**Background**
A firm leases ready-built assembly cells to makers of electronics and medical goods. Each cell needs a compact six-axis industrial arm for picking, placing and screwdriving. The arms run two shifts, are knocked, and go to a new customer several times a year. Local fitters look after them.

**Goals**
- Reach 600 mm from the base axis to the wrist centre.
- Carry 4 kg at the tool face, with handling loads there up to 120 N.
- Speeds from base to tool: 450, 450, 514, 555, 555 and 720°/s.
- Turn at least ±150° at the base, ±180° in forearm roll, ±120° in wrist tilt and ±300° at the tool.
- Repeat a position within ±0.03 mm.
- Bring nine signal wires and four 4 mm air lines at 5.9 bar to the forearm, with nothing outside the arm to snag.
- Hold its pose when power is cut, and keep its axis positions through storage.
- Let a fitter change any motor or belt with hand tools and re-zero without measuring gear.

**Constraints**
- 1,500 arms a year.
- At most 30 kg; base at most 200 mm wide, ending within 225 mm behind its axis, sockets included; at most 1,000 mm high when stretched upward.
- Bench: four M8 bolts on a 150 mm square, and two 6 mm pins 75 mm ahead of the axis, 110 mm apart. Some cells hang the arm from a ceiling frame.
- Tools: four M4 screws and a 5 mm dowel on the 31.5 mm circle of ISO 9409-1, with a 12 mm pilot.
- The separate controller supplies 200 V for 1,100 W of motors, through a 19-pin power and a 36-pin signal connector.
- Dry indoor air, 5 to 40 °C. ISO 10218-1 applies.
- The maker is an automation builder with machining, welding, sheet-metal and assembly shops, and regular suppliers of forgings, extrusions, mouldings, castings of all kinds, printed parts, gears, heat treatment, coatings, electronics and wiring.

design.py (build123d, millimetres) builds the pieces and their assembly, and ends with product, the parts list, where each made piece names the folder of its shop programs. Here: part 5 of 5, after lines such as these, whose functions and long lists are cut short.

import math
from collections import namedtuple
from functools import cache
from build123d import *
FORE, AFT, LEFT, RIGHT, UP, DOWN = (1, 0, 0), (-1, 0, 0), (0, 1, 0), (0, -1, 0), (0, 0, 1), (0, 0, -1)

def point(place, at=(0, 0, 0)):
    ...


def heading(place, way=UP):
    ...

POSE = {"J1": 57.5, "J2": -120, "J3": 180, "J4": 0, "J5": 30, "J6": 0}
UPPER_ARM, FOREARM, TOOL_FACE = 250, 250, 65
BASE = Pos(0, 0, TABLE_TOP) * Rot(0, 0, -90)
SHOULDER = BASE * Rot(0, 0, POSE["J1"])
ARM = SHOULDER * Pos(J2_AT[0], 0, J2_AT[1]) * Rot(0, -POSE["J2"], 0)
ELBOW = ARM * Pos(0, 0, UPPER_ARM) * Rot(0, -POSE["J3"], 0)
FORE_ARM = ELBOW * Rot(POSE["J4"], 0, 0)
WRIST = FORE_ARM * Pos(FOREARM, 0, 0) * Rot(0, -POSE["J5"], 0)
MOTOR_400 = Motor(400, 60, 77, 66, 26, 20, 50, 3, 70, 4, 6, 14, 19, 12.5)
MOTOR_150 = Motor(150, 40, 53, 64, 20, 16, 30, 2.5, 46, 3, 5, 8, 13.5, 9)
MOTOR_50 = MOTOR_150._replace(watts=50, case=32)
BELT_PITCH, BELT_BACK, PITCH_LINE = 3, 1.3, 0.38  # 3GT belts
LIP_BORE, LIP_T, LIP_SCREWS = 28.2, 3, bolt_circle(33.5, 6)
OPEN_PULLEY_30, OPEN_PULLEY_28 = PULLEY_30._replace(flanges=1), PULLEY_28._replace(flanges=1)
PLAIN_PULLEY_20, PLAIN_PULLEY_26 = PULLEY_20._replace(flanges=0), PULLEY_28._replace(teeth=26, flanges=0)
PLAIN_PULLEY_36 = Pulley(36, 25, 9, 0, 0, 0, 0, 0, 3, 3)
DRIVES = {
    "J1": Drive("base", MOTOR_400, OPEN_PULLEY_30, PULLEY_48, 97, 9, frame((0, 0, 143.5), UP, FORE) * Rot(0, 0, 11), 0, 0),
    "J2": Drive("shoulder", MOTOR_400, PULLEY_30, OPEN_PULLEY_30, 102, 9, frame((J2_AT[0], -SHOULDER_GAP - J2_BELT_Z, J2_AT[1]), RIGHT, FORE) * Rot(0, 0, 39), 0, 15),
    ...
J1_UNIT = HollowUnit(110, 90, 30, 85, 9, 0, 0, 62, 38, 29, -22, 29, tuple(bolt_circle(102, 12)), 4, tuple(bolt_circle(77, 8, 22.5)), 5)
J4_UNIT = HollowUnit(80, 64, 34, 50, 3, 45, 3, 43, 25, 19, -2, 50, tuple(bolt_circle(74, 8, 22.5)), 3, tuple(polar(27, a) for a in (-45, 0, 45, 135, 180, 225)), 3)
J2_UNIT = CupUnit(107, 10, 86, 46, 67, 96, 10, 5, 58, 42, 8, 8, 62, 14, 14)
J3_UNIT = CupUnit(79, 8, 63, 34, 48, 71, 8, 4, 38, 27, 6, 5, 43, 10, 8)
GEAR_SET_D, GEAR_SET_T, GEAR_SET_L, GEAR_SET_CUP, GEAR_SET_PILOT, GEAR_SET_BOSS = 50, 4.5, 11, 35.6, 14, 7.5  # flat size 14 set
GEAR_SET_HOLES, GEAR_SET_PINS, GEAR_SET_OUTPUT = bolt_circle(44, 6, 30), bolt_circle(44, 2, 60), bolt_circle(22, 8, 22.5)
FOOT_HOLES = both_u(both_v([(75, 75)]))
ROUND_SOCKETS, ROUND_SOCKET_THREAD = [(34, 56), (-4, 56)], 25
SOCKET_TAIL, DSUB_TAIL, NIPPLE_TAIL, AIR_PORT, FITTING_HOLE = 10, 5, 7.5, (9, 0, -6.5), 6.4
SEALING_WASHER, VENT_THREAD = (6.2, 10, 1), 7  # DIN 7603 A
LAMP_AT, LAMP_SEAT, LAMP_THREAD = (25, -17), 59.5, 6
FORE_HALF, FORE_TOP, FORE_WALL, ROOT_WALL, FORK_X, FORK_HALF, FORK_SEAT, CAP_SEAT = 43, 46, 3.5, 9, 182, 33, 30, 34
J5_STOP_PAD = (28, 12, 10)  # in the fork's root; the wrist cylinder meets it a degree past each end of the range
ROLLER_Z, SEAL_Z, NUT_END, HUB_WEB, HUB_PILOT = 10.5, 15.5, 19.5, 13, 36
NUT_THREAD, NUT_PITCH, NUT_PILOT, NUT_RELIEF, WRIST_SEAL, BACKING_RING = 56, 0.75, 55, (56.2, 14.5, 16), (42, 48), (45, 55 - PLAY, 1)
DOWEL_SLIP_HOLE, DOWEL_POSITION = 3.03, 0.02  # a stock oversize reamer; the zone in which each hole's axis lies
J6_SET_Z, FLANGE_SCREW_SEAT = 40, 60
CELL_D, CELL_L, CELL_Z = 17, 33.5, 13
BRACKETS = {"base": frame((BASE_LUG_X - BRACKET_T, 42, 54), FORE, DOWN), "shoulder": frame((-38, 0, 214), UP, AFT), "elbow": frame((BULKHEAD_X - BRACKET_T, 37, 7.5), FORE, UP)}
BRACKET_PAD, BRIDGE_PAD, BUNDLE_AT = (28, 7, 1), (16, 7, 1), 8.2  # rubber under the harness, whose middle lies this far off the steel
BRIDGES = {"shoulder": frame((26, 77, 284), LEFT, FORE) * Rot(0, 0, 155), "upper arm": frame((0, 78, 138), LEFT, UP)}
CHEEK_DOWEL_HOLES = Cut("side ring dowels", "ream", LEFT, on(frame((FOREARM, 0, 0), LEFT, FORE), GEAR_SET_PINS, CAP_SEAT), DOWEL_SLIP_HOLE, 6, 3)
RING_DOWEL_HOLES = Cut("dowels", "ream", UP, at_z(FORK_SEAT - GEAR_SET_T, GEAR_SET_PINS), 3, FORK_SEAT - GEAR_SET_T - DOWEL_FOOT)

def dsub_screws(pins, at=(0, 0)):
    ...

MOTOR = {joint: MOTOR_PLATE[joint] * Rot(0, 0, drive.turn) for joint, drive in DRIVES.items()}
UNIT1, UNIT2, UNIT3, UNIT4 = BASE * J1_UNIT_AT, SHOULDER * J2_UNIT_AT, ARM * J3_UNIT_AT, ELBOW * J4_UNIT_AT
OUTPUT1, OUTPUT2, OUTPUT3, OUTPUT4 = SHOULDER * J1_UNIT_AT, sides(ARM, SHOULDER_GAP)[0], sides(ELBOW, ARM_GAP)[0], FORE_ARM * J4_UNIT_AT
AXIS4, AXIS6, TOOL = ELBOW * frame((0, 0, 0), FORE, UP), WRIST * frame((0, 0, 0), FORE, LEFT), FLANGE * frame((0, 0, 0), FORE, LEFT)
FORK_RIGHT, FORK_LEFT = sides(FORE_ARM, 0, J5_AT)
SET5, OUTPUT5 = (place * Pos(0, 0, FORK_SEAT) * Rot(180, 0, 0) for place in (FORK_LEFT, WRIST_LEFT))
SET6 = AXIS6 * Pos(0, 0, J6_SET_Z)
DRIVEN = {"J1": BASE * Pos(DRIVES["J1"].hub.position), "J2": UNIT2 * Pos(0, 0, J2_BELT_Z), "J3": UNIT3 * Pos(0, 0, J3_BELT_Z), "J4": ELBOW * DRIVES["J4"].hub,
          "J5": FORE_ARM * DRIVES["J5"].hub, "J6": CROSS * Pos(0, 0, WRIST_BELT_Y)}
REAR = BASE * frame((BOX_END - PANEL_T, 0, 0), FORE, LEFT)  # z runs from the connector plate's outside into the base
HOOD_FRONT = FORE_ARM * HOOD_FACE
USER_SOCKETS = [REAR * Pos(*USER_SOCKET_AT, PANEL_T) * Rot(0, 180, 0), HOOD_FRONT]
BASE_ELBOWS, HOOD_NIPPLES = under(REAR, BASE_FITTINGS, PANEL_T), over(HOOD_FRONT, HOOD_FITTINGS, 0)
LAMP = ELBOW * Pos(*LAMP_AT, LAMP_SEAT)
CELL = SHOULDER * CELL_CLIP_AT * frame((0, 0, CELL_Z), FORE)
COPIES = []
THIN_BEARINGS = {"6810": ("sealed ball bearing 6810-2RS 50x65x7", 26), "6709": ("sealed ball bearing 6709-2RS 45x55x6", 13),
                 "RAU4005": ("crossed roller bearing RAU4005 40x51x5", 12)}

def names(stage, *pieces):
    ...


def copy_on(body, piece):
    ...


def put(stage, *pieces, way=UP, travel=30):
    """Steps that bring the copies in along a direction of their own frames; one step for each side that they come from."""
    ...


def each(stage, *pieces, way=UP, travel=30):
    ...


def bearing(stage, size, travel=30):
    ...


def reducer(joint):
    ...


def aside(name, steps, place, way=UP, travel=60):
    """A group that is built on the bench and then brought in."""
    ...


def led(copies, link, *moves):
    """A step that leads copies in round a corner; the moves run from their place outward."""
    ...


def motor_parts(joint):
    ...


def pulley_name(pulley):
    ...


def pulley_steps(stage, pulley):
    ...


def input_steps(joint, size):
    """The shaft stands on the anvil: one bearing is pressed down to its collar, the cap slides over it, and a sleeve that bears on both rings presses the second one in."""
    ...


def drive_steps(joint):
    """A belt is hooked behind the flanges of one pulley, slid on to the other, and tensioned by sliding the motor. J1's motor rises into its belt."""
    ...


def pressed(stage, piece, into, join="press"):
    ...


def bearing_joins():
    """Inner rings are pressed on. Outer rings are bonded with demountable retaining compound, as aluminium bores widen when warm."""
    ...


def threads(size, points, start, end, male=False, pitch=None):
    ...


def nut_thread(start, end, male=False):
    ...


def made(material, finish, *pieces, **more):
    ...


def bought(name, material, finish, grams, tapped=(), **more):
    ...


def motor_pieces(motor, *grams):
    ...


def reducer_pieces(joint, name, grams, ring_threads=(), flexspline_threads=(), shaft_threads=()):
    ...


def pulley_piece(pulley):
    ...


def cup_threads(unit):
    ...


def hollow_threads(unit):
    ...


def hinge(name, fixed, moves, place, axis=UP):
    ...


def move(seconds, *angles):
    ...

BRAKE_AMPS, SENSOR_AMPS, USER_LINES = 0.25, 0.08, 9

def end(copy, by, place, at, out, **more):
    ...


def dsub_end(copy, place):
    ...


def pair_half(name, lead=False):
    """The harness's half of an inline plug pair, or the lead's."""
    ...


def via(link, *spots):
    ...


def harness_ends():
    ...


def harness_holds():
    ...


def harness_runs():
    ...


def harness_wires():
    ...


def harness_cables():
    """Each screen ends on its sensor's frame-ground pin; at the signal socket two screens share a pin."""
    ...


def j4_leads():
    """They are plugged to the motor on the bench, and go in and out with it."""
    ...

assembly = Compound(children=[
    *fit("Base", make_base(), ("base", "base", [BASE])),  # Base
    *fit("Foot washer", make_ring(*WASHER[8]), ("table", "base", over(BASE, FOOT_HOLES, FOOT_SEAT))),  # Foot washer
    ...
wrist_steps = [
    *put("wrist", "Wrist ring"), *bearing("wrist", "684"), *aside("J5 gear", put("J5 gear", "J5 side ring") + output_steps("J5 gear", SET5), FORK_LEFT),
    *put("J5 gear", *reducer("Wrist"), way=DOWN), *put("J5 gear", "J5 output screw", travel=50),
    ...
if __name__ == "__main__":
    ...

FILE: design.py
    panel_steps = [
        *each("panel", "Connector plate", "Clinch nut"), *each("panel", "User socket", "Brake release socket", "Air elbow", way=DOWN), *each("panel", "Jack screw", "Base air fitting", "Exhaust plug"),
        *put("panel", "Socket lid", way=DOWN), *put("panel", "Socket lid screw"),
        *aside("sockets", each("sockets", "Socket plate", "Power socket", "Signal socket", "Socket nut"), REAR, DOWN), *put("panel", "Socket plate screw"),
    ]
    order = [
        *put("base", "Base"), *put("base", "Cable bracket", way=DOWN, travel=90), *put("base", "Bracket screw"), *put("base", "Bracket pad", travel=10),
        *aside("J1 gear", put("J1 gear", "J1 ring") + put("J1 gear", *reducer("J1"), way=DOWN) + put("J1 gear", "J1 reducer screw") + put("J1 gear", "Pulley 48", way=DOWN) + put("J1 gear", "J1 pulley screw"), BASE),
        *each("base", "J1 ring screw", "Stop bolt"), *drive_steps("J1"),
        *aside("turning plate", put("shoulder", "Turning plate") + put("shoulder", "J1 cable sleeve", way=DOWN), BASE, UP, 80),
        *aside("shoulder", each("shoulder", "Shoulder", "J1 stop bolt"), BASE),
        *[step for ahead in (0, 1) for step in led([name for name, (x, _) in zip(names("shoulder", "J1 output screw"), J1_UNIT.body_holes) if (x > 0) == ahead],
                                                   SHOULDER, (0, 0, 32), (-15 - 45 * ahead, 0, 0), (0, 0, 110))],
        *put("shoulder", "Driver hole plug"),
        *aside("upper arm", put("upper arm", "Upper arm") + put("upper arm", *reducer("J2"), travel=80) + put("upper arm", "J2 output screw", travel=90) + bearing("upper arm", "6810")
               + led(names("upper arm", "J2 stop pad"), ARM, (0, 30, 0)) + put("upper arm", "J3 stop pin") + put("upper arm", "J3 bumper", way=DOWN)
               + each("upper arm", "Cable bridge", "Bridge pad", "Bracket screw"), ARM, UP, 130),
        *aside("J2 input", input_steps("J2", "6902") + each("J2 input", "Sealing washer", "Oil plug", "Oil vent")
               + put("J2 input", "Large key", way=FORE) + put("J2 input", "J2 wave generator", way=DOWN) + each("J2 input", "J2 end washer", "J2 end screw") + pulley_steps("J2 input", OPEN_PULLEY_30), UNIT2),
        *each("shoulder", "J2 cap screw", "J2 reducer screw", "Support stub", "Stub screw", "J2 stop pin", travel=40), *drive_steps("J2"),
        *aside("elbow", put("elbow", "Elbow") + put("elbow", *reducer("J3"), travel=50) + put("elbow", "J3 output screw", travel=115) + bearing("elbow", "6810") + put("elbow", "Stop bolt")
               + put("elbow", "Lamp holder", "Lamp lens"), ARM, UP, 130),
        *aside("J3 input", input_steps("J3", "688")
               + put("J3 input", "Small key", way=FORE) + put("J3 input", "J3 wave generator", way=DOWN) + each("J3 input", "Gear washer", "Gear screw") + pulley_steps("J3 input", OPEN_PULLEY_28), UNIT3),
        *each("upper arm", "J3 cap screw", "J3 reducer screw", "Support stub", "Stub screw"), *drive_steps("J3"),
        *aside("forearm", put("forearm", "Forearm") + each("forearm", "Cable post", "Bridge pad", "Bracket screw", "J5 stop pad")
               + each("forearm", "J4 sleeve flange", "J4 cable sleeve", way=DOWN)
               + put("forearm", *reducer("J4"), travel=140) + put("forearm", "J4 output screw")
               + aside("J4 input", put("J4 input", "J4 input shaft") + bearing("J4 input", "6805"), AXIS4, DOWN, 100) + put("forearm", "Set screw M4x5"), ELBOW, FORE, 140),
        *put("elbow", "J4 reducer screw", travel=95),
        *aside("bulkhead", put("bulkhead", "Bulkhead") + put("bulkhead", "Cable bracket", way=DOWN, travel=40)
               + each("bulkhead", "Bracket pad", "Bracket screw", "Board spacer", "Gyro board", "Spacer screw"), ELBOW, AFT),
        *put("elbow", "Bulkhead screw"), *pulley_steps("elbow", PLAIN_PULLEY_36), *drive_steps("J4"), *each("elbow", "Guide spacer", "J4 cable guide", "Guide screw"),
        *aside("wrist", wrist_steps, FORE_ARM, FORE, 80), *put("forearm", "J5 dowel"),
        *aside("J5 input", put("J5 input", "J5 input cap") + bearing("J5 input", "688") + put("J5 input", "J5 input shaft", way=DOWN) + put("J5 input", "Small key", way=FORE)
               + each("J5 input", "Wrist wave generator", "Circlip") + pulley_steps("J5 input", PLAIN_PULLEY_26), FORK_LEFT),
        *aside("cross shaft", put("cross shaft", "Cross shaft") + bearing("gear bearing", "688") + put("cross shaft", "Cross shaft cap") + bearing("cross shaft", "688")
               + put("cross shaft", "Gear shim", way=DOWN) + put("cross shaft", "Small key", way=FORE)
               + put("cross shaft", "Mitre gear", way=DOWN) + each("cross shaft", "Gear washer", "Gear screw", "Plain pulley 20", "Set screw M3x4"), FORK_RIGHT),
        *each("forearm", "Side ring screw", "Wrist cap screw"), *drive_steps("J5"), *drive_steps("J6"),
        *led(names("shoulder", "Gyro board"), SHOULDER, (0, 0, 3), (12, 8, 8), (0, 0, 100)), *led(names("shoulder", "Cable bracket"), SHOULDER, (0, 0, 15), (10, 0, 0), (0, 0, 100)),
        *each("earth", "Earth washer", "Earth screw", travel=15),
        *put("shoulder", "Bracket pad", travel=10), *each("shoulder", "Battery board", "Board screw", "Cable bridge", "Bridge pad", "Bracket screw", "Cell clip", "Cell clip screw", "Cell"),
        *aside("hood", put("hood", "User plate") + each("hood", "User socket", "Air nipple", way=DOWN) + each("hood", "Jack screw", "Forearm air fitting"), HOOD_FRONT),
        *put("forearm", "User plate screw", travel=20),
        *aside("panel", panel_steps, BASE, AFT), *put("base", "Connector plate screw"),
        *each("covers", "Bottom plate", "Elbow hatch", way=DOWN),
        *each("covers", "Bottom plate screw", "Hatch screw", "Right shoulder cover", "Left shoulder cover", "Shoulder rear cover", "Upper arm cover", "Elbow cover", "Cover screw",
              "Forearm cover", "Forearm cover screw"),
        *[step for piece in ("Foot washer", "Foot bolt") for name, (x, y) in zip(names("table", piece), FOOT_HOLES) for step in led([name], BASE, (0, 0, 40), (0, 2 * y, 0))],
    ]

    WHITE, WHITE_PLASTIC = "#e6e6ea paint", "#e6e6ea plastic"
    BRIGHT_SCREWS = ("Cover screw", "Forearm cover screw", "User plate screw", "Hatch screw", "Foot bolt", "Stop bolt", "J1 stop bolt", "Flange screw")
    STANDARD = {
        "ISO4762 M3x6": ("Forearm cover screw",), "ISO4762 M3x8": ("Stub screw", "J3 cap screw", "J6 reducer screw", "Small motor screw", "Board screw", "J1 pulley screw", "User plate screw"),
        "ISO4762 M3x10": ("Neck screw",), "ISO4762 M3x25": ("Guide screw",),
        "ISO4762 M3x12": ("J4 reducer screw", "Flange screw", "Spacer screw", "Side ring screw"), "ISO4762 M3x16": ("J4 output screw",), "ISO4762 M4x8": ("Earth screw",),
        "ISO4762 M4x10": ("Cover screw", "Large motor screw", "Small plate screw", "J2 cap screw"), "ISO4762 M4x12": ("J3 reducer screw",), "ISO4762 M4x16": ("Bulkhead screw",),
        "ISO4762 M4x20": ("J1 reducer screw",), "ISO4762 M5x12": ("Large plate screw", "J2 end screw"), "ISO4762 M5x16": ("J2 reducer screw", "J3 output screw"), "ISO4762 M5x25": ("J1 output screw",),
        "ISO4762 M6x10": ("Oil plug",), "ISO4762 M6x20": ("J1 ring screw",), "ISO4762 M8x10": ("Stop bolt",), "ISO4762 M8x20": ("J2 output screw",), "ISO4762 M8x30": ("Foot bolt",),
        "ISO4762 M10x12": ("J1 stop bolt",), "ISO7380 M3x10": ("Socket lid screw",), "ISO7380 M3x8": ("Gear screw", "Bracket screw"), "CLINCH M3": ("Clinch nut",),
        "ISO7380 M4x8": ("Connector plate screw",), "ISO7380 M3x6": ("Hatch screw", "Socket plate screw", "Wrist cap screw"), "ISO10642 M3x8": ("Bottom plate screw", "J5 output screw", "Cell clip screw"),
        "ISO4026 M8x8": ("Grease plug",), "ISO7089 M4": ("Washer M4",), "ISO7089 M5": ("Washer M5",),
        "ISO7089 M8": ("Foot washer",), "ORING 64.5x1.5": ("J2 O-ring",), "ORING 45.5x1.5": ("J3 O-ring",),
        **{f"ISO4026 {size}": (f"Set screw {size}",) for size in ("M3x3", "M3x4", "M3x6", "M4x5")},
        **{f"BEARING {size}": (f"Bearing {size} inner ring", f"Bearing {size} outer ring") for size in ("684", "688", "6902", "6805")},
    }

    product = {
        "name": "Compact six-axis industrial arm",
        "yearly": 1500,
        "pieces": {
            **made("aluminium A356", WHITE, "Base", "Shoulder", "Upper arm", "Elbow", "Forearm"),  # A356-T6, 75 HB at least: they go out to be heat treated before they are machined
            **made("ABS V0", WHITE_PLASTIC, "Right shoulder cover", "Left shoulder cover", "Shoulder rear cover", "Upper arm cover", "Elbow cover", "Forearm cover"),
            **made("aluminium 6061-T6", "aluminium", "J1 ring", "Turning plate", "J2 input cap", "J3 input cap", "J5 input cap", "Cross shaft cap", "Bulkhead", "J4 sleeve flange", "Socket lid"),
            **made("aluminium 7075-T6", "aluminium", "Wrist ring", "J6 side ring", "Support stub", "J4 input shaft"),
            **made("alloy steel 42CrMo4", "steel", "J2 input shaft", "J3 input shaft", "J5 input shaft", "J6 input shaft", "Cross shaft", "J2 stop pin", "J3 stop pin"),
            **made("steel C45", "blackened steel", "Tool flange", "Output hub"),
            **made("steel C45", "blackened steel", "Bearing nut", threads=nut_thread(NUT_END, SEAL_Z, True)),
            **made("aluminium 7075-T6", "aluminium", "J5 side ring", threads=nut_thread(FORK_SEAT - NUT_END, FORK_SEAT - NUT_RELIEF[2])),
            **made("stainless steel 303", "stainless steel", "Wrist cylinder", threads=nut_thread(J6_SET_Z + NUT_END, J6_SET_Z + NUT_RELIEF[2])),
            **made("acetal (POM)", "white plastic", "J1 cable sleeve", "J4 cable guide"),
            **made("stainless steel 304", "stainless steel", "J4 cable sleeve"),
            **made("TPU", "black rubber", "J2 stop pad"),
            **made("mild steel S235", "zinc steel", "Large motor plate", "J2 motor plate", "Small motor plate", "J4 motor plate", "J6 motor plate"),
            **made("steel DC01", "zinc steel", "Bottom plate", "Connector plate", "Socket plate", "User plate", "Cable bracket", "Cable bridge", "Cable post"),
            **made("steel DC01", "#9a9a98 paint", "Elbow hatch"),
            **made("FR4", "green", "Gyro board", "Battery board"),
            **{piece: {"bought": standard, **({"finish": "nickel"} if piece in BRIGHT_SCREWS else {})} for standard, pieces in STANDARD.items() for piece in pieces},
            **{f"Bearing {size} {ring} ring": bought(name, "steel", "steel", grams) for size, (name, grams) in THIN_BEARINGS.items() for ring in ("inner", "outer")},
            **motor_pieces(MOTOR_400, 880, 340, 420, 60), **motor_pieces(MOTOR_150, 420, 150, 190, 30), **motor_pieces(MOTOR_50, 210, 80, 190, 30),
            **reducer_pieces("J1", "hollow strain wave reducer size 25, ratio 50, with crossed roller bearing and seals", (820, 850, 380), hollow_threads(J1_UNIT),
                             shaft_threads=threads(3, LIP_SCREWS, J1_UNIT.shaft_from, J1_UNIT.shaft_from + 6)),
            **reducer_pieces("J2", "oil-lubricated strain wave reducer size 25, ratio 80, with crossed roller bearing and seal", (1000, 330, 170), *cup_threads(J2_UNIT)),
            **reducer_pieces("J3", "strain wave reducer size 17, ratio 80, with crossed roller bearing and seal", (480, 130, 70), *cup_threads(J3_UNIT)),
            **reducer_pieces("J4", "hollow strain wave reducer size 17, ratio 50, with crossed roller bearing, output seal and non-contact input seals", (470, 300, 180), hollow_threads(J4_UNIT)),
            **reducer_pieces("Wrist", "flat strain wave reducer set size 14, ratio 50", (28, 16, 26), (), threads(3, GEAR_SET_OUTPUT, GEAR_SET_L, GEAR_SET_BOSS)),
            **{f"{joint} belt": bought(f"toothed belt {BELT_PITCH * drive.belt_teeth}-3GT-{drive.belt_w}", "rubber CR", "black rubber", round(drive.belt_teeth * drive.belt_w / 130)) for joint, drive in DRIVES.items()},
            **{pulley_name(pulley): pulley_piece(pulley) for drive in DRIVES.values() for pulley in (drive.driver, drive.driven)},
            "Mitre gear": bought("case-hardened and lapped Zerol mitre gear, module 1.5, 16 teeth, bore 8 H7 with keyway", "case-hardening steel 16MnCr5", "steel", 13),
            "Large key": bought("parallel key DIN 6885 A 5x5x12", "steel", "steel", 2),
            "Small key": bought("parallel key DIN 6885 A 2x2x6", "steel", "steel", 0.2),
            "Gear shim": bought("inner ring shim 8x10.5x0.5, thickness picked at assembly", "steel", "steel", 0.1),
            "Roller shim": bought("precision shim ring 40x43x0.1, thickness picked at assembly", "steel", "steel", 0.15),
            "J6 spacer": bought("distance ring 8x10.5x6", "steel", "steel", 1.6),
            "Gear washer": bought("large washer ISO 7093 M3", "steel", "steel", 0.35),
            "J2 end washer": bought("shaft end washer 5.3x20x2", "steel", "steel", 4.6),
            "Earth washer": bought("serrated lock washer DIN 6798 A 4.3", "spring steel", "zinc steel", 0.14),
            "Jack screw": bought("D-sub jack post M3, 4 high", "brass", "nickel", 0.9, threads(3, [(0, 0)], 0, -6, True) + threads(3, [(0, 0)], 4, 0.8)),
            **{f"{holder} pad": bought("self-adhesive rubber pad {}x{}x{}".format(*size), "rubber CR", "black rubber", 0.2) for holder, size in (("Bracket", BRACKET_PAD), ("Bridge", BRIDGE_PAD))},
            "Glide tape": bought("self-adhesive polyamide glide tape 25x0.5", "PA6", "white plastic", 0.4, flexible=True),
            "Backing ring": bought("shim ring DIN 988 45x55x1", "steel", "steel", 6),
            "Circlip": bought("retaining ring DIN 471 for an 8 shaft", "spring steel", "blackened steel", 0.16, flexible=True),
            "J5 dowel": bought("hardened pull dowel 3x12 m6, tapped M2", "steel", "steel", 0.6),
            "Wrist lip seal": bought("shaft seal 42x48x4", "rubber NBR", "black rubber", 2.5),
            "J2 lip seal": bought("FKM shaft seal 18x28x4", "rubber FKM", "black rubber", 3),
            "J3 lip seal": bought("FKM shaft seal 10x16x4", "rubber FKM", "black rubber", 1),
            "Sealing washer": bought("sealing ring DIN 7603 A 6x10", "copper", "copper", 0.4),
            "Oil vent": bought("membrane vent screw M6 for gear oil", "brass", "nickel", 5, threads(6, [(0, 0)], 0, -VENT_THREAD, True)),
            "J3 bumper": bought("urethane ring 23x29x8, 95 Shore A", "TPU", "black rubber", 2.4, flexible=True),
            "J5 stop pad": bought("urethane buffer block {}x{}x{}, 90 Shore A".format(*J5_STOP_PAD), "TPU", "black rubber", 4),
            "Driver hole plug": bought("soft push-in stopper for a 6 hole", "TPE", WHITE_PLASTIC, 0.12, flexible=True),
            "Exhaust plug": bought("soft push-in blanking plug for a 12 hole", "TPE", "grey plastic", 1, flexible=True),
            "Lamp holder": bought("amber LED panel lamp 24 V 0.3 W M8", "brass", "dark grey paint", 6, threads(8, [(0, 0)], 0, -LAMP_THREAD, True)),
            "Lamp lens": bought("amber LED panel lamp 24 V 0.3 W M8", "PC", "#e0602a plastic", 1),
            "Power socket": bought("round power receptacle 19 pins 400 V with rear-release insert, M25 tail", "zinc", "nickel", 90, threads(ROUND_SOCKET_THREAD, [(0, 0)], 0, -SOCKET_TAIL, True, 1.5)),
            "Signal socket": bought("round signal receptacle 36 pins with rear-release insert, M25 tail", "zinc", "nickel", 90, threads(ROUND_SOCKET_THREAD, [(0, 0)], 0, -SOCKET_TAIL, True, 1.5)),
            "Socket nut": bought("lock nut M25x1.5", "brass", "nickel", 10, threads(ROUND_SOCKET_THREAD, [(0, 0)], 4, 0, False, 1.5)),
            "User socket": bought("D-sub socket 9 pins with clinch nuts", "steel", "nickel", 7, threads(3, dsub_screws(9), 0, -4)),
            "Brake release socket": bought("D-sub socket 15 pins with clinch nuts", "steel", "nickel", 9, threads(3, dsub_screws(15), 0, -4)),
            "Air elbow": bought("push-in elbow for 4 mm tube, M6 male with sealant", "brass", "nickel", 5, threads(6, [(0, 0)], 0, 6, True)),
            "Air nipple": bought("miniature hose nipple for 4 mm tube, M6 male with sealant", "brass", "nickel", 3, threads(6, [(0, 0)], 0, 6, True)),
            "Base air fitting": bought("push-in bulkhead connector for 4 mm tube, M6 female", "brass", "nickel", 15, threads(6, [(0, 0)], 0, 5)),
            "Forearm air fitting": bought("miniature push-in connector for 4 mm tube, M6 female", "brass", "nickel", 3, threads(6, [(0, 0)], 0, 5)),
            "Board spacer": bought("spacer 6x3.2x4", "brass", "nickel", 0.7),
            "Guide spacer": bought("spacer 6x3.2x15", "brass", "nickel", 2.6),
            "Cell": bought("lithium cell ER17330 3.6 V with lead and plug", "steel", "#6a3fa0 plastic", 13),
            "Cell clip": bought("nylon spring clip 17x34 with end stops", "PA6", "black plastic", 1, flexible=True),
        },
        "bodies": {body: [copy.name for copy in COPIES if copy.body == body] for body in dict.fromkeys(copy.body for copy in COPIES)},
        "joins": [
            *bearing_joins(),
            *pressed(None, "J1 cable sleeve", "Turning plate"), *pressed(None, "J2 lip seal", "J2 input cap"),
            *pressed(None, "J3 lip seal", "J3 input cap"), *pressed(None, "J5 dowel", "J5 side ring"), *pressed(None, "Driver hole plug", "Shoulder"),
            *pressed(None, "Exhaust plug", "Connector plate"), *pressed(None, "J2 stop pad", "Upper arm", "glue"), *pressed(None, "Cell", "Cell clip", "snap"),
            *pressed(None, "J2 stop pin", "Shoulder"), *pressed(None, "J3 stop pin", "Upper arm"), *pressed(None, "J3 bumper", "J3 stop pin"),
            *pressed(None, "Clinch nut", "Connector plate"), *pressed(None, "Lamp lens", "Lamp holder"), *pressed(None, "J5 stop pad", "Forearm", "glue"),
            *pressed(None, "J4 sleeve flange", "Forearm", "glue"), *pressed(None, "J4 cable sleeve", "J4 sleeve flange", "glue"),
            *[[f"{pad}-{k}", f"{holder}-{k}", "glue"] for pad, holder, places in (("Bracket pad", "Cable bracket", BRACKETS), ("Bridge pad", "Cable bridge", BRIDGES)) for k in range(1, len(places) + 1)],
            *pressed("forearm", "Bridge pad", "Cable post", "glue"), *pressed("J6 motor", "Glide tape", "Motor 50 W stator", "glue"),
            *pressed("J5 gear", "Wrist lip seal", "Bearing nut"), *pressed("J6 gear", "Wrist lip seal", "Bearing nut"),
        ],
        "joints": [
            hinge("J1", "base", "shoulder", OUTPUT1), hinge("J2", "shoulder", "upper arm", ARM, RIGHT), hinge("J3", "upper arm", "elbow", ELBOW, RIGHT),
            hinge("J4", "elbow", "forearm", UNIT4, DOWN), hinge("J5", "forearm", "wrist", WRIST, RIGHT), hinge("J6", "wrist", "flange", SET6 * Pos(0, 0, ROLLER_Z)),
            hinge("J1 input", "base", "J1 input", UNIT1), hinge("J2 input", "shoulder", "J2 input", UNIT2), hinge("J3 input", "upper arm", "J3 input", UNIT3),
            hinge("J4 input", "elbow", "J4 input", UNIT4, DOWN), hinge("J5 input", "forearm", "J5 input", SET5), hinge("J6 input", "wrist", "J6 input", SET6),
            hinge("cross shaft", "wrist", "cross shaft", DRIVEN["J6"]),
            *[hinge(f"{joint} rotor", drive.link, f"{joint} rotor", MOTOR[joint]) for joint, drive in DRIVES.items()],
        ],
        "couples": [
            *[{"follows": f"{joint} input", "drive": joint, "ratio": ratio, "between": [f"{unit} wave generator-{k}", f"{unit} {output}-{k}"], "unit": True} for joint, ratio, unit, output, k in (
                ("J1", 51, "J1", "circular spline", 1), ("J2", -80, "J2", "flexspline", 1), ("J3", -80, "J3", "flexspline", 1),
                ("J4", -50, "J4", "flexspline", 1), ("J5", -50, "Wrist", "flexspline", 1), ("J6", -50, "Wrist", "flexspline", 2))],
            # The cross shaft runs in the forearm's cap, on the J5 axis; its angle is counted from the wrist, in which the mitres mesh.
            # Its belt thus passes J5, whose tilt turns J6 by a fiftieth as much unless the motor follows; the belt's couple leaves this share out
            {"follows": "cross shaft", "drive": "J6 input", "ratio": -1, "between": ["Mitre gear-1", "Mitre gear-2"]},
            *[{"follows": f"{joint} rotor", "drive": shaft, "between": [copy_on(f"{joint} rotor", pulley_name(drive.driver)).name, copy_on(shaft, pulley_name(drive.driven)).name], "belt": f"{joint} belt-1"}
              for joint, drive in DRIVES.items() for shaft in ["cross shaft" if joint == "J6" else f"{joint} input"]],
        ],

        # Ratings are the lesser of the reducer's and of motor torque x ratio x 0.72. Overall ratios: 81.6, 80, 70, 64.3, 65 and 50.
        # With 4 kg at full reach J2 holds 48 N m and J3 19; what is left to their peak brings each to top speed in under 0.2 s.
        # J3 holds 23 N m with the load's centre 100 off the flange, and needs 54 to lift it at 3 g; its wave generator runs 6850 rpm of the 7300 allowed.
        # J2's runs 6000 rpm in an oil bath, of 7500 allowed. J4's gets 0.2 N m: 0.146 for its rating and 0.05 for drag, as no lip rubs on its fast shaft.
        "drives": [{"joint": joint, "by": names(f"{joint} motor", *motor_parts(joint)[:2]), "rated": rated, "peak": peak, "speed": speed, "brake": True, **({"with": "J5"} if joint == "J6" else {})}
                   for joint, rated, peak, speed in (("J1", 51, 127, 450), ("J2", 73, 178, 450), ("J3", 24, 56, 514), ("J4", 7.3, 22, 555), ("J5", 4.8, 12, 555), ("J6", 4.8, 12, 720))],
        "tools": [{"on": "Tool flange-1", "at": point(TOOL, (0, 0, TOOL_FACE)), "payload_kg": 4}],
        # The controller holds the six servo amplifiers, the brake outputs and the two-channel stop circuit, which cuts motor and brake power.
        # 200 V phases from the amplifiers, power socket 2-19, to each motor's 6-pin plug: 2.6 A (J1, J2), 1.3 A (J3), 0.6 A (J4-J6), three times that at peak.
        # Earth, power socket 1, runs from link to link in 0.75 mm2, 0.05 ohm to the forearm; each motor is earthed at its own link's screw.
        # The signal socket has all low voltages: 24 V brake outputs on 23-34, or the brake release socket, 0.25 A each; the motor-on lamp on 35 and 36, 0.02 A; screens on 19-22.
        # 5 V, 0.64 A, signal socket 1 and 2, fused and shared out on the battery board to six encoders and two gyro boards; each answers on its own RS-485 pair, 3-18.
        # 3.6 V from the cell, through the battery board, keeps the encoders' turn counts; a second socket takes the new cell before the old one comes out.
        # Nine user wires and four air hoses run from the base to the forearm.
        # The J1 and J4 belts lie round the harness: for a change the base's socket inserts are unclipped, or the forearm's plugs and hoses drawn back through the sleeve and the guide taken off.
        "harnesses": [
            {"name": "Arm", "after": "Cell-1", "ends": harness_ends(), "holds": harness_holds(), "runs": harness_runs(), "wires": harness_wires(), "cables": harness_cables()},
            {"name": "User lead", "after": "User socket-2", "ends": {"plug": {**pair_half("user out", True), "after": "@hood"}, "socket": dsub_end("User socket-2", USER_SOCKETS[1])},
             "runs": [["plug", 105, *via(FORE_ARM, (126, 42, 30), (122, 28, 34), (105, 10, 33), (87, 2, 32), (80, 0, 39)), "socket"]],
             "wires": [[f"USER{k}", f"plug.{k}", f"socket.{k}", "AWG28 flex PTFE brown", 0.5] for k in range(1, USER_LINES + 1)]},
            {"name": "Lamp lead", "after": "@bulkhead",
             "ends": {"lamp": end("Lamp holder-1", "lead", LAMP, (0, 0, -LAMP_THREAD), DOWN, row=heading(LAMP, LEFT), pitch=2), "plug": pair_half("lamp", True)},
             "runs": [["lamp", 130, *via(ELBOW, (19, -12, 43), (0, 10, 40), (-30, 27, 43), (-50, 29, 43), (-59, 32, 37)), "plug"]],
             "wires": [["LAMP+", "plug.1", "lamp.1", "AWG28 orange", 0.02], ["LAMP-", "plug.2", "lamp.2", "AWG28 grey", 0.02]]},
            *j4_leads(),
            {"name": "Cell lead", "after": "Cell-1",
             "ends": {"cell": end("Cell-1", "lead", CELL, (0, 0, -CELL_L / 2), DOWN, row=heading(CELL, FORE), pitch=2), "board": {"board": "Battery board-1", "ref": "J2"}},
             "runs": [["cell", 40, *via(SHOULDER, (30, 88, 219), (20, 91, 221)), "board"]],
             "wires": [["CELL", "cell.1", "board.1", "AWG26 red", 0.01], ["GND", "cell.2", "board.2", "AWG26 black", 0.01]]},
        ],
        "tolerances": {piece: {"features": [{"at": tuple(Vector(spot) - Vector(holes.way) * 2), "d": holes.d, "size": "H7", "position": DOWEL_POSITION} for spot in holes.spots]}
                       for piece, holes in (("Forearm", CHEEK_DOWEL_HOLES), ("J5 side ring", RING_DOWEL_HOLES))},
        "order": order,
        "show": [move(1.2, 40, -35, -5, 0, -50, 0), move(0.5, 40, -52, -12, 0, -26, 0), move(0.5, 40, -25, 0, 0, -65, 0), move(1.3, -120, -25, 0, 0, -65, 180),
                 move(0.5, -120, -52, -12, 0, -26, 180), move(1, -40, 5, 20, 110, 70, -190), move(1.2, *POSE.values())],
        "stands": False,
        "mounted": ["Base-1", *names("table", "Foot bolt")],
        "spec": {"grams": 27000, "volts": 200, "watts": 1100, "mates": [["Tool flange-1", "PCD 31.5"], ["Base-1", "holes 150"]],
                 "loads": [{"on": "Tool flange-1", "newtons": 120, "way": DOWN, "at": point(TOOL, (0, 0, TOOL_FACE))}],  # 4 kg at 3 g
                 "flows": [{"of": "air", "bar": 5.9, "in": point(inlet, (0, 0, 9)), "out": point(outlet, (0, 0, 9)), "bore": 2.5} for inlet, outlet in zip(BASE_ELBOWS, HOOD_NIPPLES)]},
    }
